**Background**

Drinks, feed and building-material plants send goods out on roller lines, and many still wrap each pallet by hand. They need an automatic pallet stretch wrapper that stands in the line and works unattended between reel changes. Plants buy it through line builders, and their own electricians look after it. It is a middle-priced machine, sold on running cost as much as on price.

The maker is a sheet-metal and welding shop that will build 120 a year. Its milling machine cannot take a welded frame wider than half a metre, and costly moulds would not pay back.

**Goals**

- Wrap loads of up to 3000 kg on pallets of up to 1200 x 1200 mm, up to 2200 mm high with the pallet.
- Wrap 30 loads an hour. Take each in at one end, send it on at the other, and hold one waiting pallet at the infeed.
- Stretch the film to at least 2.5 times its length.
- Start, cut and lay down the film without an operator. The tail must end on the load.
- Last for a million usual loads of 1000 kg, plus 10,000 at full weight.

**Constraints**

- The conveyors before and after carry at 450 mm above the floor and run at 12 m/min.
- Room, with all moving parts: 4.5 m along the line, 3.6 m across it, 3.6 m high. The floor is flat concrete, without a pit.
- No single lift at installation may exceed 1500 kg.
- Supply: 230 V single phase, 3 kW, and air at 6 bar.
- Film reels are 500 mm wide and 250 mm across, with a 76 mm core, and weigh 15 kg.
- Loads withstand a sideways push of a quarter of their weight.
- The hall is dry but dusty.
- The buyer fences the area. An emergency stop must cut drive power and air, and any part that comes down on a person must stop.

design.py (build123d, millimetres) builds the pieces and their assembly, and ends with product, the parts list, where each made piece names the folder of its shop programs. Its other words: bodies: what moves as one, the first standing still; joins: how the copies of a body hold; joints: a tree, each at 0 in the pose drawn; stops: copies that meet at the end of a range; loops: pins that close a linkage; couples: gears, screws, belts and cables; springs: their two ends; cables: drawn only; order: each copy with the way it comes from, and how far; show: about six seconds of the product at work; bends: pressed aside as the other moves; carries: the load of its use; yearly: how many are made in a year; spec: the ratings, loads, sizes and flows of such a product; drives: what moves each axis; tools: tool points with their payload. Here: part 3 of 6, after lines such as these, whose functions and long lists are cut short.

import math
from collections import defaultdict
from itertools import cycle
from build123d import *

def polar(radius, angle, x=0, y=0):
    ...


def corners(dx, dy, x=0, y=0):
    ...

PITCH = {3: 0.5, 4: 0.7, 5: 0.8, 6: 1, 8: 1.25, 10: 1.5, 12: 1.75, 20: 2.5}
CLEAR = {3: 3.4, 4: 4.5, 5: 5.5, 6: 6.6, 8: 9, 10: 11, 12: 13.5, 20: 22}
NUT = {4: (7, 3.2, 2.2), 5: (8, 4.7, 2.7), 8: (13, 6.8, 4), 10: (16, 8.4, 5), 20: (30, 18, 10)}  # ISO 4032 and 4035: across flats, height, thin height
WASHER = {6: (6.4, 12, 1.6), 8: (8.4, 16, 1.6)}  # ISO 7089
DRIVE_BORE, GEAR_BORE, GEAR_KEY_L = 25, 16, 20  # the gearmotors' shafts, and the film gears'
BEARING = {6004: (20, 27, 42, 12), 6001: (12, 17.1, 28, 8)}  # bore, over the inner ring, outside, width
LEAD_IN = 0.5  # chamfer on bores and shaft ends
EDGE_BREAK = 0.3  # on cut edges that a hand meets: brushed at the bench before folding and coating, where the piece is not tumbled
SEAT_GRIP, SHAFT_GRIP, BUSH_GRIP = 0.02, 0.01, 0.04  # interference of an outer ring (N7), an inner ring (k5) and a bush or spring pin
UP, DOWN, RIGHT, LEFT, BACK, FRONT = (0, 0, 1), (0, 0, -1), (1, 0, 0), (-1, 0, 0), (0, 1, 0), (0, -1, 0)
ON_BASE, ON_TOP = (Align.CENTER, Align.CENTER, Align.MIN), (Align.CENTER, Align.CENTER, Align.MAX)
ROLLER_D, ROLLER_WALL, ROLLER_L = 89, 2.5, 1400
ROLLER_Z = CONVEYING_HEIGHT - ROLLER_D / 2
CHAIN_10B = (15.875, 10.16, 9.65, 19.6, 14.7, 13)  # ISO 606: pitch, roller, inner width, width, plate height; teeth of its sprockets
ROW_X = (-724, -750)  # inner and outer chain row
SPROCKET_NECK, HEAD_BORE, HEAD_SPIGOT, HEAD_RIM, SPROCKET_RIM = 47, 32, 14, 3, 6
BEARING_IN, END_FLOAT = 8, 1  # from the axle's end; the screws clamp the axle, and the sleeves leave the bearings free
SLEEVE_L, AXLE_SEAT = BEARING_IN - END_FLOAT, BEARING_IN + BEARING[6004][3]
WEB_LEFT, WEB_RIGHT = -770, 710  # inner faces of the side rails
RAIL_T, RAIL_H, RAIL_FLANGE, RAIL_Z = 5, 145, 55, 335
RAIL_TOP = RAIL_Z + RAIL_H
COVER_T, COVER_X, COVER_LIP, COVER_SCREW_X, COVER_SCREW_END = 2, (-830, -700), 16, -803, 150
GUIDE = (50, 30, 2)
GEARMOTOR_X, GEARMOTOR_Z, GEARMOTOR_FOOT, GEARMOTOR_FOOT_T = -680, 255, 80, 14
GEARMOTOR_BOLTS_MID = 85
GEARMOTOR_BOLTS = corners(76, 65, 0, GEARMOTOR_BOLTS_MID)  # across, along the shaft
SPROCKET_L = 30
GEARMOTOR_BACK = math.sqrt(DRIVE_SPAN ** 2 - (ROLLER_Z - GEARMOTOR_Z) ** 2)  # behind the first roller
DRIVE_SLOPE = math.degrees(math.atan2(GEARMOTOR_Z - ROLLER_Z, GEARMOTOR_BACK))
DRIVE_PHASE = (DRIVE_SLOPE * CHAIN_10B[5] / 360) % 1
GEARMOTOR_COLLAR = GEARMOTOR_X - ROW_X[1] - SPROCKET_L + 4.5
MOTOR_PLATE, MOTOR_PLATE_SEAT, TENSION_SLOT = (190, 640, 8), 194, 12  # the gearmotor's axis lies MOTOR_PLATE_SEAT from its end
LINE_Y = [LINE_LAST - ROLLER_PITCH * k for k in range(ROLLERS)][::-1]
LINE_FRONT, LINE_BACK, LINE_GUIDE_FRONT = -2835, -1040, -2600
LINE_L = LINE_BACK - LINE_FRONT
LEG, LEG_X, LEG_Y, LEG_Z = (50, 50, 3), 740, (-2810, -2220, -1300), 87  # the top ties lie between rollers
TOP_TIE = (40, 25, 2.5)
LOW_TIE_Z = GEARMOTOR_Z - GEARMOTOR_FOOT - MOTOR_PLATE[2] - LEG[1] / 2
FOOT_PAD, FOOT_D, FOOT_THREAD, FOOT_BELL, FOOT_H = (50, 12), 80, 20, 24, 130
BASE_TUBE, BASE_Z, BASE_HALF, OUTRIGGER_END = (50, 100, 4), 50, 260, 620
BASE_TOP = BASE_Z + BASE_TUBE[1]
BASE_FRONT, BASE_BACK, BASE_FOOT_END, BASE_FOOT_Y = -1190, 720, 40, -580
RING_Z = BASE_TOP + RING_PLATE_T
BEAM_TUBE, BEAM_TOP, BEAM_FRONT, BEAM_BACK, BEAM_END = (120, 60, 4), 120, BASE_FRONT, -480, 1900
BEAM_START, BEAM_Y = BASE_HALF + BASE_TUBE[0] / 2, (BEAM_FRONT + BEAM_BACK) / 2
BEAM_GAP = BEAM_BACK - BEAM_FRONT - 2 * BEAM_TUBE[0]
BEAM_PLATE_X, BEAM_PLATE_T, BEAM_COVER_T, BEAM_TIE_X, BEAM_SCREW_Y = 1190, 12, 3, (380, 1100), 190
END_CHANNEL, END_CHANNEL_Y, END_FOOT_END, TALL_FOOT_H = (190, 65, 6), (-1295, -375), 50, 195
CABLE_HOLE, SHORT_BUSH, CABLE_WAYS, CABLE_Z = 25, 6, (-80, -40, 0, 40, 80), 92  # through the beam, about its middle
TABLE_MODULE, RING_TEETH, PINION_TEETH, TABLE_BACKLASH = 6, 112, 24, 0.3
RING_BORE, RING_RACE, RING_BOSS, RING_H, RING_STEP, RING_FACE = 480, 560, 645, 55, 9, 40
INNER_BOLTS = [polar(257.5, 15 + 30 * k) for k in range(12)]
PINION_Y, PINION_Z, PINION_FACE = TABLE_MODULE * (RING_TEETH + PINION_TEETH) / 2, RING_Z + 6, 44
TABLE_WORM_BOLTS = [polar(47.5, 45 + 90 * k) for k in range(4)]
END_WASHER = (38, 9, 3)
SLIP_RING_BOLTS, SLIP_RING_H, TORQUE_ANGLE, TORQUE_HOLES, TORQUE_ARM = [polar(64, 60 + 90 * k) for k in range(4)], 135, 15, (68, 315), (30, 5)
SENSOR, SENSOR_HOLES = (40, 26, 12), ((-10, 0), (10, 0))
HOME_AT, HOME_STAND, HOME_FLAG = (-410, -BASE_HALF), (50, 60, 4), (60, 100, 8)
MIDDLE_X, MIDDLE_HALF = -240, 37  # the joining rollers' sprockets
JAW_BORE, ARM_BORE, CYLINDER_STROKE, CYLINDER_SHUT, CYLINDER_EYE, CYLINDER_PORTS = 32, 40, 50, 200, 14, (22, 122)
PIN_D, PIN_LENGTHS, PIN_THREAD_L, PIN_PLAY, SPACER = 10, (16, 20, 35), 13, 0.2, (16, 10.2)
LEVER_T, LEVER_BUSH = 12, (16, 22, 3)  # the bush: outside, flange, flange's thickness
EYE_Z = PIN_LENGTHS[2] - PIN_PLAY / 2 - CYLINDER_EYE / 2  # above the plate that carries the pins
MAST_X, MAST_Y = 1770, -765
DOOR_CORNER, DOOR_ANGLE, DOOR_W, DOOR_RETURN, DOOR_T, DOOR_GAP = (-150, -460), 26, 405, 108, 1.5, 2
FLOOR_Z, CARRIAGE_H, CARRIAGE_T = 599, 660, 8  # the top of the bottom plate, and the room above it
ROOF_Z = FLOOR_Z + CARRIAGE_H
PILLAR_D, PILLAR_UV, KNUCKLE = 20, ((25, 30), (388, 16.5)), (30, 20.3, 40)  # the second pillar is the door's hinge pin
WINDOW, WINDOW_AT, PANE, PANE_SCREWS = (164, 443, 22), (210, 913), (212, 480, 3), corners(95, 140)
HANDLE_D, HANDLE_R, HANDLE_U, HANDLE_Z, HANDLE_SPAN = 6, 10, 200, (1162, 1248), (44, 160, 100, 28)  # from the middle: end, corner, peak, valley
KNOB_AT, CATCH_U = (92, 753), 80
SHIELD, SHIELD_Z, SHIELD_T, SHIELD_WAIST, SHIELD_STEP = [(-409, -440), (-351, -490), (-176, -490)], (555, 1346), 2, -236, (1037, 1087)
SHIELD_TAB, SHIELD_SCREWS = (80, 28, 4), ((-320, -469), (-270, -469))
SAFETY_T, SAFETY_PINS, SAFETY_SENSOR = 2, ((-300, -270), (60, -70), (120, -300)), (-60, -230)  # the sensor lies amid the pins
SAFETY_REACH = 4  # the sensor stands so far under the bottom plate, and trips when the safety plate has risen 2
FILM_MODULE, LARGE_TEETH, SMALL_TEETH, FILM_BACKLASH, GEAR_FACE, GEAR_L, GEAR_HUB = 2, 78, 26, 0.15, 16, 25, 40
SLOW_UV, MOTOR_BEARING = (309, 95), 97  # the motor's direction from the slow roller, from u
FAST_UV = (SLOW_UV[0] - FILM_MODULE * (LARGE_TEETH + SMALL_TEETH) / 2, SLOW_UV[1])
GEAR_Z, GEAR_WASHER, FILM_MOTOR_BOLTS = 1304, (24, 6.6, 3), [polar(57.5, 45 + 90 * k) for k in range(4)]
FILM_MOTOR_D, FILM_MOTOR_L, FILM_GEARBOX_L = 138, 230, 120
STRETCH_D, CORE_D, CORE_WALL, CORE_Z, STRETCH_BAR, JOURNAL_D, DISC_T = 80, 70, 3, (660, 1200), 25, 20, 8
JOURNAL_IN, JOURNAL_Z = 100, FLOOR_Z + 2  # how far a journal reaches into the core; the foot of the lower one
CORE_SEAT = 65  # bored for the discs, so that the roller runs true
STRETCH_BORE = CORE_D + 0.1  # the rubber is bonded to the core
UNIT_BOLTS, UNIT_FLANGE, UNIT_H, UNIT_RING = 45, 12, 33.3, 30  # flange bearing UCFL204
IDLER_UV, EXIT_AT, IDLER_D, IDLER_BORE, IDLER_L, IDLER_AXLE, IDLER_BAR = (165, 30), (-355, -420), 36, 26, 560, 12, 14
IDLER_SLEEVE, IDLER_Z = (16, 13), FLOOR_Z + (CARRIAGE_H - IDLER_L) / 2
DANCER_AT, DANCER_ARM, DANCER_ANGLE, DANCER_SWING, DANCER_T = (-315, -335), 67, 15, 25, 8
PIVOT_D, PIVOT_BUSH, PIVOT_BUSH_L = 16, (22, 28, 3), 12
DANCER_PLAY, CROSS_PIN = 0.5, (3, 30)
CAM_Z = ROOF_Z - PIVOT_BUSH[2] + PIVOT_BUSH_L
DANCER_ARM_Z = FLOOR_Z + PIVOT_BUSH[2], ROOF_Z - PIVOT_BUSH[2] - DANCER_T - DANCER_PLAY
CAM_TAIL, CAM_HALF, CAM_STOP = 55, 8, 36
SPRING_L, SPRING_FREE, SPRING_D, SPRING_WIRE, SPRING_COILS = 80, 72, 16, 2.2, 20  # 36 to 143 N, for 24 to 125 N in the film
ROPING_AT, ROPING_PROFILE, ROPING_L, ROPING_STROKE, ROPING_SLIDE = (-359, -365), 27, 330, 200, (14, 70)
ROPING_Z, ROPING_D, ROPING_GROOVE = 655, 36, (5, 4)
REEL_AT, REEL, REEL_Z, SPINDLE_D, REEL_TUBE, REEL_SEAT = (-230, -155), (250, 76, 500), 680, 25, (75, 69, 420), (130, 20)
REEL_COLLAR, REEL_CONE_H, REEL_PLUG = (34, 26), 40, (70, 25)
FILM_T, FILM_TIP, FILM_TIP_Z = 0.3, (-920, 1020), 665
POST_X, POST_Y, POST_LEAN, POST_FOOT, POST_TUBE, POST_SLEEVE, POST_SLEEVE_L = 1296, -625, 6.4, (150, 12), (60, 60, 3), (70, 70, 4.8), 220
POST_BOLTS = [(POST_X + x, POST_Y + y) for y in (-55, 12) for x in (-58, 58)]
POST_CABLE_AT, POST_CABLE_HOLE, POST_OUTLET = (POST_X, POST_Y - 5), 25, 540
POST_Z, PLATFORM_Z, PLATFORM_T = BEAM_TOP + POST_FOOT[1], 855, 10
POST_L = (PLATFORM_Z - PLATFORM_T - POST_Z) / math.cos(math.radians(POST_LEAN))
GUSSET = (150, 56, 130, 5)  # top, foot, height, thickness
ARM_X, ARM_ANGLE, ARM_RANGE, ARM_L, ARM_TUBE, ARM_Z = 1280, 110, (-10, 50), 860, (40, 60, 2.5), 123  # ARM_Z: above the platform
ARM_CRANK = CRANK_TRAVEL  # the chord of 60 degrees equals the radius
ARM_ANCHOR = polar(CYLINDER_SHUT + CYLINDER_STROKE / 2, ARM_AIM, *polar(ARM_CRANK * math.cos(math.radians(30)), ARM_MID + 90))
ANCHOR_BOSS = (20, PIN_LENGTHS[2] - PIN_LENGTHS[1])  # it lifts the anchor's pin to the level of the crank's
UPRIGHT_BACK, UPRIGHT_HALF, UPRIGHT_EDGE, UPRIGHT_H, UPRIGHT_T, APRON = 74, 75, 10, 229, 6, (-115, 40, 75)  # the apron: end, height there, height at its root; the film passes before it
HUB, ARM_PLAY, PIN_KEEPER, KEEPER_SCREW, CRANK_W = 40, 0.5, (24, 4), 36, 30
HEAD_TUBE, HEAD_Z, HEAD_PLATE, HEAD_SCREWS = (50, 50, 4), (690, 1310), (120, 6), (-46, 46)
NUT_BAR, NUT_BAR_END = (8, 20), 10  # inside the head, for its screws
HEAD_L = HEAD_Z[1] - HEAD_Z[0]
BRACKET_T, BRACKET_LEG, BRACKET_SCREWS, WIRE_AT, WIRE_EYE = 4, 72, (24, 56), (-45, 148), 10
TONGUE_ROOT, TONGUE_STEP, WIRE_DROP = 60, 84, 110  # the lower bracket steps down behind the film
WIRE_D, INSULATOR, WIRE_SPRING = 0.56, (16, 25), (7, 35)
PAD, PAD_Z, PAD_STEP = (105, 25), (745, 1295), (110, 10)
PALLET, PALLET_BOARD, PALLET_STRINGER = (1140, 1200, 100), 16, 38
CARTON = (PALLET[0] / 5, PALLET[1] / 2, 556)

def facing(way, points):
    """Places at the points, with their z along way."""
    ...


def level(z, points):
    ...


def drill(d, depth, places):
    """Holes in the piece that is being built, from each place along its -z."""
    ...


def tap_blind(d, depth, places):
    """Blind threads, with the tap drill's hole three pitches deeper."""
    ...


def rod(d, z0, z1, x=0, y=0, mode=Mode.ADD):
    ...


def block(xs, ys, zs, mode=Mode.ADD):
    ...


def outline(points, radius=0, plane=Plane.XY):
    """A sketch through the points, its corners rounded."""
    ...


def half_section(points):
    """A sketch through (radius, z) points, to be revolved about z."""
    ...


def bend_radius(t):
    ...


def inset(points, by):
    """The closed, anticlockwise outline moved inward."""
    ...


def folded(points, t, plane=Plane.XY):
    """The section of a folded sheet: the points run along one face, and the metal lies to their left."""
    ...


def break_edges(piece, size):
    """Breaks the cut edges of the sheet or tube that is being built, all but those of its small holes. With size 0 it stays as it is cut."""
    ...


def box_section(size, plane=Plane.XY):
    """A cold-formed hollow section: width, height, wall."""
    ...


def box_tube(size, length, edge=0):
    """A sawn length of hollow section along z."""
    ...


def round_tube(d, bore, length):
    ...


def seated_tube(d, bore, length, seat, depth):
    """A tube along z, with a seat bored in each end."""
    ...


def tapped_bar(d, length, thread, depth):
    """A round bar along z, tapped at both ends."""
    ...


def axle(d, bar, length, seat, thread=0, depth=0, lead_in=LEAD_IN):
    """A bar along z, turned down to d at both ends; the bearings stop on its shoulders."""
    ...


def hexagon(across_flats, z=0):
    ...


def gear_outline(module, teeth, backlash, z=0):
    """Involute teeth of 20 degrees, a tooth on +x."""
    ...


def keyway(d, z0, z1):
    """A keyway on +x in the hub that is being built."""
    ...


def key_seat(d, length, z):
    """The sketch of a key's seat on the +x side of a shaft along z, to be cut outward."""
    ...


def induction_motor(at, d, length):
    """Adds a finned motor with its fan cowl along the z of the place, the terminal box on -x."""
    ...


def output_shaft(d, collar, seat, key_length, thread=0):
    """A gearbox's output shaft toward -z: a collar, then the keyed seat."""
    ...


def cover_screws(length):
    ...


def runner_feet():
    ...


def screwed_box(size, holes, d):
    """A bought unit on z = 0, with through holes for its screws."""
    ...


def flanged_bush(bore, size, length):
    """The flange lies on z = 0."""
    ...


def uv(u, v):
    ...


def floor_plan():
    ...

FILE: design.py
def on_door(u, z, v=0):
    """A place on the door, in its own frame: z points outward and y up."""
    return Plane((u, v, z - FLOOR_Z), x_dir=RIGHT, z_dir=FRONT).location


def handle_peaks():
    """Where the handle's wire is highest."""
    _, corner, peak, valley = HANDLE_SPAN
    rise = HANDLE_Z[1] - HANDLE_Z[0]
    a, b = Vector(corner - peak, -rise).normalized(), Vector(valley - peak, -rise).normalized()
    centre = Vector(peak, HANDLE_Z[1]) + (a + b).normalized() * (HANDLE_R / math.sin(math.radians(a.get_angle(b) / 2)))
    return [(HANDLE_U + side * centre.X, centre.Y + HANDLE_R) for side in (-1, 1)]


def make_door(edge=EDGE_BREAK):
    with BuildPart() as door:
        extrude(folded([(0, DOOR_RETURN), (0, 0), (DOOR_W, 0)], DOOR_T, Plane.XY.offset(DOOR_GAP)), CARRIAGE_H - 2 * DOOR_GAP, dir=UP)
        window = on_door(*WINDOW_AT)
        extrude(outline(corners(WINDOW[0] / 2, WINDOW[1] / 2), WINDOW[2], Plane(window)), -DOOR_T, mode=Mode.SUBTRACT)
        drill(CLEAR[4], DOOR_T, [window * Pos(*p) for p in PANE_SCREWS] + [on_door(u, z + 12) for u, z in handle_peaks()])
        drill(CLEAR[5], DOOR_T, [on_door(*KNOB_AT)])
        break_edges(door, edge)
    return door.part


def make_knuckle():
    return round_tube(*KNUCKLE)


def make_window_pane():
    w, h, t = PANE
    with BuildPart() as pane:
        extrude(outline(corners(w / 2, h / 2), 10), t)
        drill(CLEAR[5], t, level(t, PANE_SCREWS))
    return pane.part


def handle_path():
    end, corner, peak, valley = HANDLE_SPAN
    half = [(valley, 0), (peak, HANDLE_Z[1] - HANDLE_Z[0]), (corner, 0), (end, 0)]
    return [(-x, y) for x, y in half[::-1]] + half


def make_door_handle():
    with BuildPart() as handle:
        with BuildLine() as wire:
            FilletPolyline(*handle_path(), radius=HANDLE_R)
        with BuildSketch(Plane(handle_path()[0], z_dir=LEFT)):
            Circle(HANDLE_D / 2)
        sweep(path=wire.wire())
    return handle.part


def make_handle_clip():
    """The wire lies across it at the origin, on z = 0."""
    with BuildPart() as clip:
        block((-5, 5), (-8, 18), (0, HANDLE_D + 2))
        block((-5, 5), (-HANDLE_D / 2 - 2, HANDLE_D / 2), (0, HANDLE_D), Mode.SUBTRACT)
        drill(CLEAR[4], 10, [(0, 12, 10)])
    return clip.part


def make_door_knob():
    with BuildPart() as knob:
        revolve(half_section([(0, -10), (2.5, -10), (2.5, 0), (6, 0), (6, 12), (10, 18), (10, 26), (8, 28), (0, 28)]), Axis.Z)
    return knob.part


def make_door_catch():
    return screwed_box(SENSOR, SENSOR_HOLES, 4)


def make_orange_cover(edge=EDGE_BREAK):
    """It hides the reel and the film's exit; the origin lies on its crease, at its foot."""
    (x0, y0), high = SHIELD[1], SHIELD_Z[1] - SHIELD_Z[0]
    path, waist, (low, step) = [(x - x0, y - y0) for x, y in SHIELD], SHIELD_WAIST - x0, (z - SHIELD_Z[0] for z in SHIELD_STEP)
    wide, facet = path[2][0], Vector(path[0])
    with BuildPart() as cover:
        extrude(folded(path, SHIELD_T), high, dir=UP)
        front = outline([(-200, 0), (waist, 0), (waist, low), (wide, step), (wide, high - 34), (wide - 34, high), (-200, high)], 14, Plane.XZ)
        extrude(front, 100, both=True, mode=Mode.INTERSECT)
        with BuildSketch(Plane(facet, x_dir=-facet, z_dir=Vector(-facet.Y, facet.X))):
            Rectangle(90, 90)
            with Locations((45, 45)):
                Circle(45, mode=Mode.SUBTRACT)
        extrude(amount=5, both=True, mode=Mode.SUBTRACT)
        break_edges(cover, edge)
    return cover.part


def make_cover_tab():
    w, deep, t = SHIELD_TAB
    with BuildPart() as tab:
        extrude(outline(corners(w / 2, deep / 2, 0, deep / 2), 2), t)
        drill(CLEAR[6], t, [(side * (SHIELD_SCREWS[1][0] - SHIELD_SCREWS[0][0]) / 2, SHIELD_SCREWS[0][1] - SHIELD[1][1] - SHIELD_T, t) for side in (-1, 1)])
    return tab.part


def make_safety_plate(edge=EDGE_BREAK):
    with BuildPart() as plate:
        extrude(outline(inset(floor_plan(), 6), 8), SAFETY_T)
        drill(PIN_D + 0.6, SAFETY_T, level(SAFETY_T, SAFETY_PINS))
        break_edges(plate, edge)
    return plate.part


def make_barrel_sensor():
    with BuildPart() as sensor:
        rod(12, -CARRIAGE_T - SAFETY_REACH, 40)
        extrude(hexagon(17), 4)
    return sensor.part


def make_film_gearmotor():
    """The flange lies on z = 0, the shaft points to -z."""
    with BuildPart() as case:
        rod(FILM_MOTOR_D, 0, 16)
        rod(FILM_MOTOR_D - 22, 16, FILM_GEARBOX_L)
        induction_motor(Pos(0, 0, FILM_GEARBOX_L), FILM_MOTOR_D, FILM_MOTOR_L)
        drill(8, 14, facing(DOWN, level(0, FILM_MOTOR_BOLTS)))
        rod(21.1, 0, 30.1, mode=Mode.SUBTRACT)
    return case.part


def make_film_gearmotor_shaft():
    return output_shaft(GEAR_BORE, GEAR_Z - ROOF_Z, GEAR_L - 0.5, GEAR_KEY_L, 6)


def film_gear(teeth):
    with BuildPart() as gear:
        extrude(gear_outline(FILM_MODULE, teeth, FILM_BACKLASH, GEAR_L - GEAR_FACE), GEAR_FACE)
        rod(GEAR_HUB, 0, GEAR_L - GEAR_FACE)
        rod(GEAR_BORE, 0, GEAR_L, mode=Mode.SUBTRACT)
        chamfer([edge for edge in gear.edges().filter_by(GeomType.CIRCLE) if edge.is_closed and edge.radius < 10], LEAD_IN)
        keyway(GEAR_BORE, 0, GEAR_L)
    return gear.part


def make_large_gear():
    return film_gear(LARGE_TEETH)


def make_small_gear():
    return film_gear(SMALL_TEETH)


def make_gear_washer():
    return round_tube(*GEAR_WASHER)


def make_stretch_core():
    return seated_tube(CORE_D, CORE_D - 2 * CORE_WALL, CORE_Z[1] - CORE_Z[0], CORE_SEAT, JOURNAL_IN - 2)


def make_stretch_sleeve():
    return round_tube(STRETCH_D, STRETCH_BORE, CORE_Z[1] - CORE_Z[0] - 20)


def make_stretch_disc():
    return round_tube(CORE_SEAT - 0.15, STRETCH_BAR + 0.2, DISC_T)


def journal_section(shoulder, steps):
    """z = 0 is the end inside the core; from the shoulder the bar steps down toward +z."""
    points = [(0, 0), (STRETCH_BAR / 2, 0), (STRETCH_BAR / 2, shoulder)]
    for d, end in steps:
        points += [(d / 2, points[-1][1]), (d / 2, end - LEAD_IN), (d / 2 - LEAD_IN, end)]
    return half_section(points + [(0, points[-1][1])])


def make_lower_journal():
    inner = CORE_Z[0] + JOURNAL_IN
    with BuildPart() as journal:
        revolve(journal_section(inner - FLOOR_Z - UNIT_H, [(JOURNAL_D, inner - JOURNAL_Z)]), Axis.Z)
    return journal.part


def make_upper_journal():
    shoulder, seat, top = (z - CORE_Z[1] + JOURNAL_IN for z in (ROOF_Z, GEAR_Z, GEAR_Z + GEAR_L - 0.5))
    with BuildPart() as journal:
        revolve(journal_section(shoulder, [(JOURNAL_D, seat), (GEAR_BORE, top)]), Axis.Z)
        extrude(key_seat(GEAR_BORE, GEAR_KEY_L, (seat + top) / 2), GEAR_BORE, mode=Mode.SUBTRACT)
        tap_blind(6, 12, [(0, 0, top)])
    return journal.part


def make_bearing_unit_housing():
    with BuildPart() as housing:
        extrude(outline([(-UNIT_BOLTS - 11, -8), (0, -32), (UNIT_BOLTS + 11, -8), (UNIT_BOLTS + 11, 8), (0, 32), (-UNIT_BOLTS - 11, 8)], 8), UNIT_FLANGE)
        rod(58, 0, 25.5)
        rod(UNIT_RING, 0, 25.5, mode=Mode.SUBTRACT)
        drill(12, UNIT_FLANGE, [(-UNIT_BOLTS, 0, UNIT_FLANGE), (UNIT_BOLTS, 0, UNIT_FLANGE)])
    return housing.part


def make_bearing_unit_ring():
    with BuildPart() as ring:
        rod(UNIT_RING, 2.3, UNIT_H)
        rod(JOURNAL_D, 0, UNIT_H, mode=Mode.SUBTRACT)
        drill(5, 7, facing(RIGHT, [(UNIT_RING / 2, 0, UNIT_H - 4)]))
    return ring.part


def make_idler_tube():
    return seated_tube(IDLER_D, IDLER_BORE, IDLER_L, BEARING[6001][2] - SEAT_GRIP, BEARING[6001][3])


def make_idler_axle():
    return axle(IDLER_AXLE, IDLER_BAR, CARRIAGE_H, IDLER_Z - FLOOR_Z + BEARING[6001][3], 6, 12)


def make_idler_sleeve():
    return round_tube(*IDLER_SLEEVE, IDLER_Z - FLOOR_Z)


def make_dancer_axle():
    return axle(IDLER_AXLE, IDLER_BAR, CARRIAGE_H - 2 * PIVOT_BUSH[2] - DANCER_PLAY, IDLER_Z - DANCER_ARM_Z[0] - DANCER_PLAY / 2 + BEARING[6001][3])


def make_dancer_sleeve():
    return round_tube(*IDLER_SLEEVE, IDLER_Z - DANCER_ARM_Z[0] - DANCER_PLAY / 2 - DANCER_T)


def make_dancer_shaft():
    with BuildPart() as shaft:
        rod(PIVOT_D, 0, CARRIAGE_H + 2 * CARRIAGE_T + DANCER_T + 3)
        for z, turn in ((DANCER_ARM_Z[0], DANCER_ANGLE + 90), (DANCER_ARM_Z[1], DANCER_ANGLE + 90), (CAM_Z, 0)):
            drill(CROSS_PIN[0], PIVOT_D, [Rot(0, 0, turn) * place for place in facing(RIGHT, [(PIVOT_D / 2, 0, z + DANCER_T / 2 - FLOOR_Z + CARRIAGE_T)])])
    return shaft.part


def make_dancer_arm():
    t = DANCER_T
    with BuildPart() as arm:
        with BuildSketch():
            with Locations((DANCER_ARM / 2, 0)):
                SlotCenterToCenter(DANCER_ARM, 30)
        extrude(amount=t)
        drill(PIVOT_D, t, [(0, 0, t)])
        drill(IDLER_AXLE, t, [(DANCER_ARM, 0, t)])
        drill(4, 11, facing(RIGHT, [(DANCER_ARM + 15, 0, t / 2)]))
        drill(CROSS_PIN[0], 30, facing(BACK, [(0, 15, t / 2)]))
    return arm.part


def make_dancer_cam():
    """Its eccentric head faces the analogue sensor; its tail, toward -y, takes the spring."""
    t = DANCER_T
    with BuildPart() as cam:
        with BuildSketch():
            with Locations((0, 4)):
                Circle(19)
            with Locations((0, -CAM_TAIL / 2)):
                SlotCenterToCenter(CAM_TAIL, 2 * CAM_HALF, 90)
        extrude(amount=t)
        drill(PIVOT_D, t, [(0, 0, t)])
        drill(5, t, [(0, -CAM_TAIL, t)])
        drill(CROSS_PIN[0], 40, facing(RIGHT, [(20, 0, t / 2)]))
    return cam.part


def make_pivot_bush():
    return flanged_bush(PIVOT_D, PIVOT_BUSH, PIVOT_BUSH_L)


def make_dancer_spring():
    return round_tube(SPRING_D, SPRING_D - 2 * SPRING_WIRE, SPRING_L)


def make_roping_cylinder():
    half = ROPING_PROFILE / 2
    with BuildPart() as barrel:
        extrude(outline(corners(half, half), 2), ROPING_L)
        for z in (0, ROPING_L - 21):
            block((-half - ROPING_SLIDE[0], 0), (-half + 2, half - 2), (z, z + 21))  # end caps
        drill(5, 10, facing(DOWN, [(0, -8, 0), (0, 8, 0)]))
    return barrel.part


def make_roping_slide():
    """The wheel's pin stands on z = 0; y is up."""
    t, length = ROPING_SLIDE
    with BuildPart() as slide:
        block((-ROPING_PROFILE / 2, ROPING_PROFILE / 2), (-length / 2, length / 2), (-t, 0))
        drill(8, t - 0.5, [(0, 0, 0)])
    return slide.part


def make_roping_wheel():
    r, w, bore, (deep, rim) = ROPING_D / 2, PIN_LENGTHS[1] - 2 * PIN_PLAY, SPACER[1] / 2, ROPING_GROOVE
    with BuildPart() as wheel:
        revolve(half_section([(bore, 0), (r, 0), (r, rim), (r - deep, rim), (r - deep, w - rim), (r, w - rim), (r, w), (bore, w)]), Axis.Z)
    return wheel.part


def spindle_length():
    return REEL_Z + REEL_TUBE[2] + REEL_CONE_H + 0.5 - FLOOR_Z


def make_reel_spindle():
    return tapped_bar(SPINDLE_D, spindle_length(), 8, 16)


def make_reel_collar():
    return round_tube(*REEL_COLLAR, REEL_Z - REEL_SEAT[1] - FLOOR_Z)


def make_reel_tube():
    return seated_tube(*REEL_TUBE, REEL_PLUG[0], REEL_PLUG[1] + 1)


def reel_plug(rim):
    """z = 0 is the tube's end, and the spigot points to -z."""
    bore, spigot, deep = SPINDLE_D / 2 + 0.15, REEL_PLUG[0] / 2 + 0.04, REEL_PLUG[1]
    with BuildPart() as plug:
        revolve(half_section([(bore, -deep), (spigot - 1, -deep), (spigot, 3 - deep), (spigot, 0), *rim, (bore, rim[-1][1])]), Axis.Z)
    return plug.part


def make_reel_seat():
    r, t = REEL_SEAT[0] / 2, REEL_SEAT[1]
    return reel_plug([(r, 0), (r, 8), (24, t)])


def make_reel_cone():
    return reel_plug([(REEL_TUBE[0] / 2, 0), (REEL_TUBE[0] / 2, 8), (24, REEL_CONE_H)])


def make_film_reel():
    return round_tube(*REEL)


def dancer_roller_at():
    return polar(DANCER_ARM, DANCER_ANGLE, *DANCER_AT)


def make_film_web():
    """From the reel in an S round the stretch rollers, over idler, dancer and exit idler, and gathered toward the clamp."""
    wraps = [(REEL_AT, REEL[0] / 2), (uv(*SLOW_UV), -STRETCH_D / 2), (uv(*FAST_UV), STRETCH_D / 2), (uv(*IDLER_UV), -IDLER_D / 2), (dancer_roller_at(), IDLER_D / 2), (EXIT_AT, -IDLER_D / 2), (FILM_TIP, 1)]
    wraps = [(Vector(centre), r + math.copysign(FILM_T / 2, r)) for centre, r in wraps]
    headings = [math.degrees(math.atan2((b - a).Y, (b - a).X) + math.asin((ra - rb) / (b - a).length)) for (a, ra), (b, rb) in zip(wraps, wraps[1:])]
    on = lambda k, heading, by: Vector(polar(wraps[k][1] + by, heading - 90, wraps[k][0].X, wraps[k][0].Y))
    last = len(headings) - 1
    with BuildPart() as web:
        with BuildSketch():
            with BuildLine():
                for by in (-FILM_T / 2, FILM_T / 2):
                    for k, heading in enumerate(headings):
                        Line(on(k, heading, by), on(k + 1, heading, by))
                        if k < last:
                            TangentArc(on(k + 1, heading, by), on(k + 1, headings[k + 1], by), tangent=polar(1, heading))
                for k, heading in ((0, headings[0]), (last + 1, headings[last])):
                    Line(on(k, heading, -FILM_T / 2), on(k, heading, FILM_T / 2))
            make_face()
        extrude(amount=REEL[2])
        start, tip = on(last, headings[last], 0), on(last + 1, headings[last], 0)
        span = Plane(start, x_dir=tip - start, z_dir=(tip - start).cross(Vector(UP)))
        reach, high = (tip - start).length + 1, FILM_TIP_Z - REEL_Z
        extrude(outline([(20, REEL[2] + 1), (reach, high), (reach, REEL[2] + 1)], plane=span), 2, both=True, mode=Mode.SUBTRACT)
    return web.part

# ---------------------------------------------------------------- Post and cutting arm

def make_post_foot():
    side, t = POST_FOOT
    with BuildPart() as foot:
        extrude(outline(corners(side / 2, side / 2), 10), t)
        drill(CLEAR[8], t, [(x - POST_X, y - POST_Y, t) for x, y in POST_BOLTS])
        drill(POST_CABLE_HOLE, t, [(POST_CABLE_AT[0] - POST_X, POST_CABLE_AT[1] - POST_Y, t)])
    return foot.part


def leaning_cut(z, keep):
    """Cuts the leaning tube that is being built level, where its axis is at z."""
    split(bisect_by=Plane((0, 0, z), z_dir=(math.sin(math.radians(POST_LEAN)), 0, math.cos(math.radians(POST_LEAN)))), keep=keep)


def make_post_tube():
    with BuildPart() as tube:
        extrude(box_section(POST_TUBE, Plane.XY.offset(-10)), POST_L + 20)
        leaning_cut(0, Keep.TOP)
        leaning_cut(POST_L, Keep.BOTTOM)
        drill(CABLE_HOLE, POST_TUBE[2], facing(BACK, [(0, POST_TUBE[1] / 2, POST_OUTLET)]))
    return tube.part


def make_post_sleeve():
    with BuildPart() as tube:
        extrude(box_section(POST_SLEEVE, Plane.XY.offset(-10)), POST_SLEEVE_L + 10)
        leaning_cut(0, Keep.TOP)
    return tube.part


def make_gusset():
    top, foot, h, t = GUSSET
    lean = h * math.tan(math.radians(POST_LEAN))
    with BuildPart() as gusset:
        extrude(outline([(10 - top / 2, 0), (lean - foot / 2, -h * 0.6), (lean - foot / 2 + 4, -h), (lean + foot / 2 - 4, -h), (lean + foot / 2, -h * 0.6), (10 + top / 2, 0)], 2), t)
    return gusset.part


def make_platform(edge=EDGE_BREAK):
    """Its top lies on z = 0, the arm's pivot on the origin."""
    (x, y), half, t = ARM_ANCHOR, UPRIGHT_HALF, PLATFORM_T
    with BuildPart() as plate:
        extrude(outline([(APRON[0], -half), (UPRIGHT_BACK, -half), (UPRIGHT_BACK, half), (x + 10, y + 20), (x - 18, y + 12), (x - 18, y - 12)], 8), -t)
        drill(PIVOT_D, t, [(0, 0, 0)])
        drill(8, t, [(x, y, 0)])
        break_edges(plate, edge)
    return plate.part


def make_anchor_boss():
    d, h = ANCHOR_BOSS
    return round_tube(d, 8, h)


def make_upright():
    """A channel behind the pivot; its front flange runs on as an apron before the cylinder."""
    (end, low, high), half, edge = APRON, UPRIGHT_HALF, UPRIGHT_EDGE
    with BuildPart() as upright:
        extrude(folded([(edge, -half), (UPRIGHT_BACK, -half), (UPRIGHT_BACK, half), (edge, half)], UPRIGHT_T), UPRIGHT_H, dir=UP)
        extrude(outline([(end + 10, 0), (edge, 0), (edge, high + 15), (edge - 15, high), (end + 30, low + 15), (end + 10, low)], plane=Plane.XZ.offset(half)), UPRIGHT_T, dir=BACK)
    return upright.part


def make_pivot_plate(edge=EDGE_BREAK):
    half, t = UPRIGHT_HALF, PLATFORM_T
    with BuildPart() as plate:
        extrude(outline([(-72, -half + 25), (-40, -half), (UPRIGHT_BACK, -half), (UPRIGHT_BACK, half), (0, half), (-72, 10)], 8), t)
        drill(PIVOT_D, t, [(0, 0, t)])
        drill(6, t, [(KEEPER_SCREW, 0, t)])
        drill(20, t, level(t, [polar(ARM_CRANK, ARM_ANGLE + 90)]))  # the driver reaches the crank's pin through it
        break_edges(plate, edge)
    return plate.part


def make_arm_pin():
    length = UPRIGHT_H + 2 * PLATFORM_T
    with BuildPart() as pin:
        rod(PIVOT_D, -length, 0)
        tap_blind(6, 12, [(0, 0, 0)])
    return pin.part


def make_pin_keeper():
    w, t = PIN_KEEPER
    with BuildPart() as keeper:
        with BuildSketch():
            with Locations((KEEPER_SCREW / 2, 0)):
                SlotCenterToCenter(KEEPER_SCREW, w)
        extrude(amount=t)
        drill(CLEAR[6], t, [(0, 0, t), (KEEPER_SCREW, 0, t)])
    return keeper.part


def hub_length():
    return UPRIGHT_H - 2 * PIVOT_BUSH[2] - ARM_PLAY


def make_arm_hub():
    with BuildPart() as hub:
        block((-HUB / 2, HUB / 2), (-HUB / 2, HUB / 2), (0, hub_length()))
        drill(PIVOT_BUSH[0], hub_length(), [(0, 0, hub_length())])
    return hub.part


def make_arm_crank():
    """It butts on the hub at x = 0."""
    reach = ARM_CRANK - HUB / 2
    with BuildPart() as crank:
        extrude(outline([(0, -HUB / 2 + 2), (reach + 13, -CRANK_W / 2 + 4), (reach + 13, CRANK_W / 2 - 4), (0, HUB / 2 - 2)], 2), LEVER_T)
        drill(8, LEVER_T, [(reach, 0, LEVER_T)])
    return crank.part


def arm_reach():
    return ARM_L - HEAD_TUBE[0] / 2 - HEAD_PLATE[1]


def make_arm_tube():
    return box_tube(ARM_TUBE, arm_reach() - HUB / 2)


def make_head_plate():
    h, t = HEAD_PLATE
    with BuildPart() as plate:
        extrude(outline(corners(HEAD_TUBE[1] / 2, h / 2), 5), t)
        drill(CLEAR[6], t, [(0, y, t) for y in HEAD_SCREWS])
    return plate.part


def head_screws():
    """Their heights above the head's foot."""
    return [PLATFORM_Z + ARM_Z + z - HEAD_Z[0] for z in HEAD_SCREWS], [*BRACKET_SCREWS, *(HEAD_L - z for z in BRACKET_SCREWS)]


def make_head_profile():
    with BuildPart() as tube:
        extrude(box_section(HEAD_TUBE), HEAD_L, dir=UP)
        drill(CLEAR[6], HEAD_TUBE[2], facing(LEFT, [(-HEAD_TUBE[0] / 2, 0, z) for z in sum(head_screws(), [])]))
        break_edges(tube, EDGE_BREAK)
    return tube.part


def make_nut_bar():
    t, w = NUT_BAR
    with BuildPart() as bar:
        block((-t / 2, t / 2), (-w / 2, w / 2), (NUT_BAR_END, HEAD_L - NUT_BAR_END))
        drill(6, t, facing(LEFT, [(-t / 2, 0, z) for z in sum(head_screws(), [])]))
    return bar.part


def wire_bracket(side):
    """It caps the head's end at z = 0 and holds one end of the hot wire; side is 1 at the top."""
    half, t, (x, y), eye = HEAD_TUBE[0] / 2, BRACKET_T, WIRE_AT, WIRE_EYE
    gap = bend_radius(t)
    end, drop = (y + eye, 0) if side > 0 else (TONGUE_ROOT, WIRE_DROP)
    with BuildPart() as bracket:
        extrude(folded([(half, side * (t + gap)), (-half - t, side * (t + gap)), (-half - t, -side * BRACKET_LEG)][::side], t, Plane.XZ), half - 2, both=True)
        lug = [(6 - half, half - 2), (half, half - 2), (x + eye, end), (x - eye, end), (x - eye, end - 2 * eye), (6 - half, half + 6)]
        extrude(outline(lug, plane=Plane.XY.offset(side * gap)), t, dir=(0, 0, side))
        if drop:
            extrude(folded([(y + eye, -gap - drop), (TONGUE_STEP, -gap - drop), (TONGUE_STEP, -gap), (end, -gap)], t, Plane.YZ.offset(x)), eye, both=True)
        drill(CLEAR[6], t, facing(LEFT, [(-half - t, 0, -side * z) for z in BRACKET_SCREWS]))
        drill(CLEAR[5], t, facing((0, 0, side), [(x, y, side * (t + gap + drop))]))
    return bracket.part


def make_upper_wire_bracket():
    return wire_bracket(1)


def make_lower_wire_bracket():
    return wire_bracket(-1)


def wire_length():
    return HEAD_L + 2 * bend_radius(BRACKET_T) + WIRE_DROP


def make_hot_wire():
    """A ceramic insulator at each end; a spring under the upper one keeps the wire taut."""
    (d, h), top = INSULATOR, wire_length()
    with BuildPart() as wire:
        rod(WIRE_D, 0, top)
        rod(WIRE_SPRING[0], top - h - WIRE_SPRING[1], top - h)
        for z, inward in ((0, 1), (top, -1)):
            rod(d, z, z + inward * h)
            drill(5, 10, facing((0, 0, -inward), [(0, 0, z)]))
    return wire.part


def make_wiping_pad():
    (w, t), (drop, step), h = PAD, PAD_STEP, PAD_Z[1] - PAD_Z[0]
    with BuildPart() as pad:
        extrude(outline([(0, 0), (w - 2 * step, 0), (w - step, 2 * drop), (w, 2 * drop + step), (w, h - drop), (w - step, h - drop + step), (w - step, h), (0, h)], 3), t)
    return pad.part


# ---------------------------------------------------------------- The load

def make_pallet():
    (w, length, h), t = PALLET, PALLET_BOARD
    with BuildPart() as pallet:
        with Locations((0, 0, t)), GridLocations((w - PALLET_STRINGER) / 2, 0, 3, 1):
            Box(PALLET_STRINGER, length, h - 2 * t, align=ON_BASE)
        with Locations((0, 0, h - t)), GridLocations(0, (length - 140) / 6, 1, 7):
            Box(w, 140, t, align=ON_BASE)
        with GridLocations(0, (length - 200) / 4, 1, 5):
            Box(w, 200, t, align=ON_BASE)
    return pallet.part


def make_carton():
    with BuildPart() as carton:
        Box(CARTON[0] - 2, CARTON[1] - 2, CARTON[2], align=ON_BASE)
        chamfer(carton.edges(), 4)
    return carton.part


# ---------------------------------------------------------------- Where each copy stands, in the order of assembly

PLACES, BODIES = defaultdict(list), defaultdict(list, frame=[])
JOINS, JOINTS, COUPLES, LOOPS, STOPS, SPRINGS, DRIVES, CABLES = [], [], [], [], [], [], [], []


def stand(piece, *places, body="frame"):
    """Stands copies of a piece at the places, and gives their names."""
    names = [f"{piece}-{len(PLACES[piece]) + k + 1}" for k in range(len(places))]
    PLACES[piece] += places
    BODIES[body] += names
    return names


def copies(piece, shape):
    return [place * shape for place in PLACES[piece]]


def xyz(vector):
    return [round(v, 4) for v in vector]


def point(place, x=0, y=0, z=0):
    return xyz((place * Pos(x, y, z)).position)


def way(place, direction=UP):
    return xyz((place * Pos(*direction)).position - place.position)


def join(how, these, those):
    """Joins each of these to each of those."""
    JOINS.extend([a, b, how] for a in these for b in those)


def join_pairs(how, these, those):
    JOINS.extend([a, b, how] for a, b in zip(these, those, strict=True))


def joint(name, kind, on, place, **more):
    """The body of that name turns about, or slides along, the z of the place."""
    JOINTS.append({"name": name, "type": kind, "on": on, "moves": name, "at": point(place), "axis": way(place), **more})


def put(names, side=UP, travel=200):
    return [{"put": names, "from": list(side), "travel": travel}]


def laid(names):
    return [{"put": [name], "in_place": "wound"} for name in names]


def group(name, steps, side=UP, travel=200):
    return [{"group": name, "steps": steps}] + put([f"@{name}"], side, travel)


def fasten(piece, places, body="frame", travel=70):
    """Stands screws or nuts, and gives the steps that put them in along their axes."""
    sides = defaultdict(list)
    for place in places:
        sides[tuple(way(place))] += stand(piece, place, body=body)
    return [step for side, names in sides.items() for step in put(names, side, travel)]


def bushed(hole, length, places, wall, body="frame", path=None):
    """Lines cable holes of one wall with plastic bushes."""
    names = stand(f"Cable bush {hole}x{length}", *places, body=body)
    join("press", names, wall)
    return [{"put": names, "path": path}] if path else put(names, way(places[0]), length + 8)


def within(frame, places):
    return [frame * place for place in places]


def ball_bearing(number, place, fixed, turning):
    """A bearing whose outer ring turns; the names of its inner and outer ring."""
    return stand(f"Bearing {number} inner ring", place, body=fixed) + stand(f"Bearing {number} outer ring", place, body=turning)


def made(folder, material, finish, **more):
    return {"folder": folder, "material": material, "finish": finish, **more}


def bought(name, material, finish, grams, *threads, **more):
    return {"bought": name, "material": material, "finish": finish, "grams": grams, "threads": list(threads), **more}


def cable_bush(hole, length):
    return bought(f"nylon cable bush for a hole of {hole}, {length} long", "PA6", "black plastic", round(hole * (length + 4) / 180, 1))


def thread(d, start, end, male=False, pitch=None):
    return {"male": male, "d": d, "pitch": pitch or PITCH[d], "from": list(start), "to": list(end)}


def threads_at(d, depth, places):
    return [thread(d, point(p), point(p, z=-depth)) for p in places]


S235, S355, DC01, STAINLESS, C45 = "mild steel S235", "structural steel S355", "steel DC01", "stainless steel 304", "steel C45"
GREY, LIGHT, DARK, BLACK = "#85868a paint", "#96979b paint", "#5c5f5b paint", "#26282a paint"
ORANGE, SLATE, MOTOR_PAINT, ZINC = "#ff7a0a paint", "#4f5858 paint", "#66786f paint", "zinc steel"


def across(x, y, z=ROLLER_Z):
    """A place whose z points to +x and whose y points up."""
    return Plane((x, y, z), x_dir=BACK, z_dir=RIGHT).location


def along(x, y, z):
    """A place whose z points to +y and whose y points down."""
    return Plane((x, y, z), x_dir=RIGHT, z_dir=BACK).location


FLIP = Rot(180, 0, 0)
SPROCKETS = {}  # roller: its sprocket heads


def roller(name, on, y, odd, tubes=(("Roller tube", -ROLLER_L / 2),), spindle="Roller axle", ends=(WEB_LEFT, WEB_RIGHT)):
    """One roller, built aside and dropped between its rails. An odd one is turned by half a tooth."""
    turn = Rot(0, 0, 180 * odd)
    at = lambda x: across(x, y) * turn
    left, right = ends
    end = right - BEARING_IN - HEAD_RIM + 1
    shells = [stand(piece, at(x), body=name) for piece, x in tubes]
    steps, SPROCKETS[name] = put(shells[0]), []
    if len(shells) > 1:
        middle = stand("Middle sprocket", at(MIDDLE_X), body=name)
        join("weld", middle, shells[0] + shells[1])
        steps += put(middle, RIGHT, 60) + put(shells[1], RIGHT, 60)
        SPROCKETS[name] += middle
    if left == WEB_LEFT:
        first = stand("Sprocket head", at(-ROLLER_L / 2), body=name)
        SPROCKETS[name] = first + SPROCKETS[name]
    else:
        first = stand("Plain head", at(-end) * FLIP, body=name)
    last = stand("Plain head", at(end), body=name)
    join_pairs("weld", first + last, shells[0] + shells[-1])
    shaft = stand(spindle, at(left), body=on)
    bearings = [ball_bearing(6004, at(x), on, name) for x in (left + BEARING_IN, right - AXLE_SEAT)]
    sleeves = stand("Axle sleeve", at(left), at(right - SLEEVE_L), body=on)
    join_pairs("press", bearings[0] + bearings[1], shaft + first + shaft + last)
    steps += put(first, LEFT, 60) + put(last, RIGHT, 60) + put(bearings[1], RIGHT, 60) + put(shaft, LEFT, right - left + 20) + put(bearings[0], LEFT, 60)
    steps += put(sleeves[:1], LEFT, 30) + put(sleeves[1:], RIGHT, 30)
    joint(name, "hinge", on, across(0, y))
    return group(name, steps)


def axle_screws(ys, ends, wall, body):
    places = facing(LEFT, [(ends[0] - wall, y, ROLLER_Z) for y in ys]) + facing(RIGHT, [(ends[1] + wall, y, ROLLER_Z) for y in ys])
    return fasten("Hex bolt M10x25", places, body, 40)


def link(driver, follower, x, y, odd, body, head=0):
    """A chain loop from the roller at y to the next one behind it."""
    chain = stand("Roller chain", across(x, y) * Rot(180 * odd, 0, 0), body=body)
    COUPLES.append({"follows": follower, "drive": driver, "between": [SPROCKETS[follower][head], SPROCKETS[driver][head]], "belt": chain[0]})
    return laid(chain)


def roller_drive(section, body, first_y, hanging):
    """The gearmotor with its sprocket, bolted to the motor plate: steps, sprocket."""
    name, y = f"{section} drive", first_y + GEARMOTOR_BACK
    at = across(GEARMOTOR_X, y, GEARMOTOR_Z) * Rot(0, 0, 180 * hanging)
    spun = across(0, y, GEARMOTOR_Z) * Rot(0, 0, DRIVE_SLOPE + (0.5 - DRIVE_PHASE) * 360 / CHAIN_10B[5])
    case, shaft = stand("Conveyor gearmotor", at, body=body), stand("Conveyor gearmotor shaft", spun * Pos(0, 0, GEARMOTOR_X), body=name)
    key = stand("Key 8x25", spun * Pos(0, 0, GEARMOTOR_X - GEARMOTOR_COLLAR - (SPROCKET_L + 1) / 2), body=name)
    sprocket = stand("Drive sprocket", spun * Pos(0, 0, ROW_X[1]), body=name)
    unit = put(case + shaft) + put(key, way(spun, RIGHT), 20) + put(sprocket, LEFT, 50)
    unit += fasten("Set screw M6x8", within(spun, facing(RIGHT, [(SPROCKET_NECK / 2, 0, ROW_X[1] + SPROCKET_L / 2)])), name, 20)
    steps = group(name, unit, DOWN if hanging else UP, 400)
    heads = within(at, facing(BACK, [(x, GEARMOTOR_FOOT_T - GEARMOTOR_FOOT, z) for x, z in GEARMOTOR_BOLTS]))
    under = [place * Pos(0, 0, -GEARMOTOR_FOOT_T - MOTOR_PLATE[2]) * FLIP for place in heads]
    steps += fasten("Hex bolt M8x35", heads, body, 40) + fasten("Washer M8", under, body, 20) + fasten("Nut M8", [p * Pos(0, 0, WASHER[8][2]) for p in under], body, 20)
    joint(name, "hinge", body, spun)
    DRIVES.append({"joint": name, "by": case + shaft, "rated": 115, "peak": 200, "speed": 258})
    return steps, sprocket


def roller_chains(section, body, ys, sprocket):
    """The drive chain, and the loops from roller to roller in alternate rows."""
    chain = stand("Drive chain", across(ROW_X[1], ys[0]) * Rot(0, 0, DRIVE_SLOPE), body=body)
    COUPLES.append({"follows": f"{section} roller 1", "drive": f"{section} drive", "between": SPROCKETS[f"{section} roller 1"][:1] + sprocket, "belt": chain[0]})
    steps = laid(chain)
    for k, y in enumerate(ys[:-1]):
        steps += link(f"{section} roller {k + 1}", f"{section} roller {k + 2}", ROW_X[k % 2], y, k % 2, body)
    return steps


def cover_on(piece, front, length, body):
    places = facing(UP, [(COVER_SCREW_X, front + y, RAIL_TOP + COVER_T) for y in cover_screws(length)])
    return put(stand(piece, Pos(COVER_SCREW_X, front, RAIL_TOP), body=body)) + fasten("Button screw M6x10", places, body)


def guide_on(piece, front, back, rail, body):
    """The steps that weld a side guide on, and those that plug its ends."""
    x, z = WEB_RIGHT + RAIL_FLANGE - GUIDE[0] / 2, RAIL_TOP + GUIDE[1] / 2
    guide, plugs = stand(piece, along(x, front, z), body=body), stand("Guide plug", along(x, front, z), along(x, back, z) * FLIP, body=body)
    join("weld", guide, rail)
    join("press", plugs, guide)
    return put(guide), put(plugs[:1], FRONT, 30) + put(plugs[1:], BACK, 30)


def feet(piece, spots, nut_z):
    """Levelling feet, each with its lock nut run on before it is screwed in."""
    steps = []
    for x, y in spots:
        foot = stand(piece, Pos(x, y, 0))
        steps += group(foot[0].lower(), put(foot) + fasten("Thin nut M20", [Pos(x, y, nut_z)], travel=180), DOWN, 160)
    return steps


def line_conveyor():
    spots = [(side * LEG_X, y) for y in LEG_Y for side in (-1, 1)]
    legs, pads = stand("Leg", *[Pos(x, y, LEG_Z) for x, y in spots]), stand("Foot pad", *[Pos(x, y, LEG_Z - FOOT_PAD[1]) for x, y in spots])
    low = stand("Low tie", *[across(LEG[0] / 2 - LEG_X, y, LOW_TIE_Z) for y in LEG_Y])
    sides = stand("Front side tie", *[along(x, y + LEG[1] / 2, LOW_TIE_Z) for x, y in spots[:2]]) + stand("Rear side tie", *[along(x, y + LEG[1] / 2, LOW_TIE_Z) for x, y in spots[2:4]])
    tops = stand("Top tie", *[across(WEB_LEFT, y - (LEG[1] - TOP_TIE[0]) / 2, RAIL_Z + TOP_TIE[1] / 2) for y in LEG_Y])
    rails = stand("Line chain rail", Pos(WEB_LEFT, LINE_FRONT, RAIL_Z)) + stand("Line plain rail", Pos(WEB_RIGHT, LINE_FRONT, RAIL_Z))
    plate = stand("Motor plate", Pos(GEARMOTOR_X + GEARMOTOR_BOLTS_MID, LINE_Y[0] + GEARMOTOR_BACK, LOW_TIE_Z + LEG[1] / 2))
    join_pairs("weld", pads + 2 * low + 2 * sides + tops, legs + legs[::2] + legs[1::2] + legs[:4] + legs[2:] + legs[::2])
    join("weld", tops, rails)
    join("weld", legs[1::2], rails[1:])
    join("weld", plate, low[:2])
    guide, plugs = guide_on("Line guide", LINE_GUIDE_FRONT, LINE_BACK, rails[1:], "frame")
    steps = put(low[:1]) + put(legs[:2]) + put(sides[:2]) + put(legs[2:4]) + put(low[1:2]) + put(sides[2:]) + put(legs[4:]) + put(low[2:]) + put(pads, DOWN)
    steps += put(plate) + put(tops) + put(rails[:1], LEFT) + put(rails[1:], RIGHT) + guide + plugs + feet("Foot", spots, LEG_Z - FOOT_PAD[1] - NUT[20][2])
    drive, sprocket = roller_drive("line", "frame", LINE_Y[0], False)
    steps += drive
    for k, y in enumerate(LINE_Y):
        steps += roller(f"line roller {k + 1}", "frame", y, k % 2)
    steps += axle_screws(LINE_Y, (WEB_LEFT, WEB_RIGHT), RAIL_T, "frame") + roller_chains("line", "frame", LINE_Y, sprocket)
    return group("line conveyor", steps + cover_on("Line cover", LINE_FRONT, LINE_L, "frame"), FRONT, 600)


CONVEYOR_GEARMOTOR = "helical gear motor 0.55 kW, three-phase 230 V, 33:1, 43 rpm, 115 N m, foot mounted"


TABLE_GEARMOTOR = "worm gear motor 1.1 kW, three-phase 230 V, size 063, 20:1, 70 rpm, 124 N m, with spring brake"
SLEWING_RING = "four-point ball slewing bearing, race 560, outside gear module 6, 112 teeth, sealed"
SLIP_RING = "slip ring 12 x 10 A with rotary air union G1/4"
CYLINDER = "round air cylinder 32 x 50, magnetic piston with reed switches and throttles, 480 N at 6 bar"
ARM_CYLINDER = "round air cylinder 40 x 50, magnetic piston with reed switches, throttles and adjustable air cushions, 750 N at 6 bar"


def shoulder_screw(length):
    return bought(f"shoulder screw 10 x {length}, M8, ISO 7379, 12.9", "alloy steel 42CrMo4", "blackened steel", 15 + 0.6 * length, thread(8, (0, 0, 0), (0, 0, -PIN_THREAD_L), True))


def small_unit(piece, place, body, size=SENSOR, holes=SENSOR_HOLES, screw="Button screw M4x16"):
    """A sensor or valve with its two screws."""
    names = stand(piece, place, body=body)
    return put(names, way(place), 40) + fasten(screw, [place * Pos(x, y, size[2]) for x, y in holes], body, 45)


def base_frame():
    z, half = BASE_Z + BASE_TUBE[1] / 2, BASE_HALF
    runners = stand("Base runner", along(-half, BASE_FRONT, z), along(half, BASE_FRONT, z))
    ties = stand("Base tie", across(-BEAM_START + BASE_TUBE[0], -half, z), across(-BEAM_START + BASE_TUBE[0], half, z))
    outriggers = stand("Outrigger", *[Rot(0, 0, turn) * across(BEAM_START, y, z) for turn in (180, 0) for y in (half, -half)])
    plate = stand("Ring plate", Pos(0, 0, BASE_TOP))
    z = BEAM_TOP - BEAM_TUBE[1] / 2
    tubes = stand("Beam tube", across(BEAM_START, BEAM_FRONT + BEAM_TUBE[0] / 2, z), across(BEAM_START, BEAM_BACK - BEAM_TUBE[0] / 2, z))
    rungs = stand("Beam tie", *[along(x, BEAM_Y - BEAM_GAP / 2, CABLE_Z) for x in BEAM_TIE_X])
    seat = stand("Beam plate", Pos(MAST_X, MAST_Y, BEAM_TOP - BEAM_PLATE_T))
    x = BEAM_END + END_CHANNEL[0] / 2
    channel = stand("End channel", Pos(x, END_CHANNEL_Y[0], BEAM_TOP))
    low = [(side * half, y) for side in (-1, 1) for y in runner_feet()] + [(side * (OUTRIGGER_END - BASE_FOOT_END), side * y) for side in (-1, 1) for y in (half, -half)]
    tall = [(x, END_CHANNEL_Y[0] + END_FOOT_END), (x, END_CHANNEL_Y[1] - END_FOOT_END)]
    pad_z = BEAM_TOP - END_CHANNEL[2] - FOOT_PAD[1]
    pads = stand("Foot pad", *[Pos(x, y, BASE_Z - FOOT_PAD[1]) for x, y in low], *[Pos(x, y, pad_z) for x, y in tall])
    post = stand("Sensor stand", across(*HOME_AT, BASE_TOP + HOME_STAND[1] / 2))
    join("weld", ties + plate, runners)
    join_pairs("weld", outriggers + tubes + post + pads, 2 * runners[:1] + 4 * runners[1:] + outriggers[:1] + 3 * runners[:1] + 3 * runners[1:] + outriggers + 2 * channel)
    join("weld", rungs + seat + channel, tubes)
    steps = put(ties[:1]) + put(runners) + put(ties[1:]) + put(outriggers) + put(plate) + put(tubes) + put(rungs) + put(seat) + put(channel) + put(pads, DOWN) + put(post)
    steps += feet("Foot", low, BASE_Z - FOOT_PAD[1] - NUT[20][2]) + feet("Tall foot", tall, pad_z - NUT[20][2])
    for tube, face in zip(runners + rungs, [side * half + BASE_TUBE[0] / 2 for side in (-1, 1)] + [x + LEG[0] / 2 for x in BEAM_TIE_X]):
        steps += bushed(CABLE_HOLE, BASE_TUBE[0], facing(RIGHT, [(face, BEAM_Y + y, CABLE_Z) for y in CABLE_WAYS]), [tube])
    for tube, y in zip(ties, (-half, half)):
        steps += bushed(CABLE_HOLE, BASE_TUBE[0], facing(BACK, [(x, y + BASE_TUBE[0] / 2, CABLE_Z) for x in CABLE_WAYS]), [tube])
    steps += bushed(POST_CABLE_HOLE, SHORT_BUSH, facing(DOWN, [(*POST_CABLE_AT, BEAM_TOP - BEAM_PLATE_T)]), seat)
    steps += put(stand("Beam cover", Pos(BEAM_START, BEAM_Y, BEAM_TOP - BEAM_COVER_T)))
    steps += fasten("Button screw M6x10", [Pos(x, BEAM_Y + side * BEAM_SCREW_Y, BEAM_TOP) for x in BEAM_TIE_X for side in (-1, 1)])
    steps += small_unit("Inductive sensor", Pos(*HOME_AT, BASE_TOP + HOME_STAND[1]), "frame")
    return group("base", steps + table_drive())


def table_drive():
    at, spun = Pos(0, PINION_Y, BASE_TOP) * Rot(0, 180, 0), Pos(0, PINION_Y, 0) * Rot(0, 0, 270 + 180 / PINION_TEETH)
    case, shaft = stand("Table gearmotor", at), stand("Table gearmotor shaft", spun * Pos(0, 0, BASE_TOP) * FLIP, body="table drive")
    key = stand("Key 8x36", spun * Pos(0, 0, PINION_Z + (PINION_FACE - 0.5) / 2), body="table drive")
    steps = group("table gearmotor", put(case + shaft) + put(key, way(spun, RIGHT), 20), DOWN, 250)
    steps += fasten("Button screw M8x25", [Pos(x, y + PINION_Y, RING_Z) for x, y in TABLE_WORM_BOLTS])
    pinion, top = stand("Pinion", spun * Pos(0, 0, PINION_Z), body="table drive"), PINION_Z + PINION_FACE
    steps += put(pinion) + put(stand("End washer", spun * Pos(0, 0, top), body="table drive")) + fasten("Hex bolt M8x16", [spun * Pos(0, 0, top + END_WASHER[2])], "table drive")
    ring = stand("Slewing inner ring", Pos(0, 0, RING_Z)) + stand("Slewing gear ring", Pos(0, 0, RING_Z), body="turntable")
    steps += put(ring) + fasten("Cap screw M12x60", facing(UP, level(RING_Z + RING_H - RING_STEP, INNER_BOLTS)))
    steps += put(stand("Slip ring post", Pos(0, 0, RING_Z)) + stand("Slip ring drum", Pos(0, 0, RING_Z) * Rot(0, 0, TORQUE_ANGLE), body="turntable"))
    joint("turntable", "hinge", "frame", Pos(0, 0, RING_Z + RING_H / 2), after={"arm": ARM_RANGE[0]})
    joint("table drive", "hinge", "frame", spun * Pos(0, 0, BASE_TOP))
    COUPLES.append({"follows": "table drive", "drive": "turntable", "ratio": -RING_TEETH / PINION_TEETH, "between": pinion + ring[1:]})
    DRIVES.append({"joint": "turntable", "by": case + shaft, "rated": 560, "peak": 1000, "speed": 90, "brake": True})
    return steps + fasten("Cap screw M6x20", facing(UP, level(RING_Z + 10, SLIP_RING_BOLTS)), travel=150)


def cylinder(name, on, lever, frame, anchor, crank, pieces=("Air cylinder", "Piston rod"), boss=0):
    """An air cylinder from a pin on the plate, z = 0 of the frame, or on a boss of that height, to a pin on the lever."""
    dx, dy = crank[0] - anchor[0], crank[1] - anchor[1]
    at = frame * Pos(*anchor, EYE_Z) * Rot(0, 0, math.degrees(math.atan2(dy, dx)))
    out = math.hypot(dx, dy) - CYLINDER_SHUT
    barrel = stand(pieces[0], at, body=f"{name} barrel")
    piston, eye = stand(pieces[1], at * Pos(out, 0), body=f"{name} cylinder"), stand("Rod end", at * Pos(CYLINDER_SHUT + out, 0), body=f"{name} cylinder")
    seats = frame * Pos(*anchor, boss), frame * Pos(*crank, PIN_LENGTHS[2] - PIN_LENGTHS[1])
    steps = put(stand("Crank spacer" if boss else "Anchor spacer", seats[0], body=on) + stand("Crank spacer", seats[1], body=lever), way(frame), 30)
    steps += group(f"{name} cylinder", put(barrel + piston) + put(eye, way(at, RIGHT), 40), way(frame), 40)
    joint(f"{name} barrel", "hinge", on, at)
    joint(f"{name} cylinder", "slide", f"{name} barrel", at * Pos(CYLINDER_PORTS[1], 0) * Rot(0, 90, 0))
    LOOPS.append({"between": [f"{name} cylinder", lever], "at": point(at, CYLINDER_SHUT + out), "axis": way(frame)})
    return steps + fasten(f"Shoulder screw 10x{PIN_LENGTHS[2] - boss}", seats[:1], on, 55) + fasten("Shoulder screw 10x20", seats[1:], lever, 40), barrel + piston
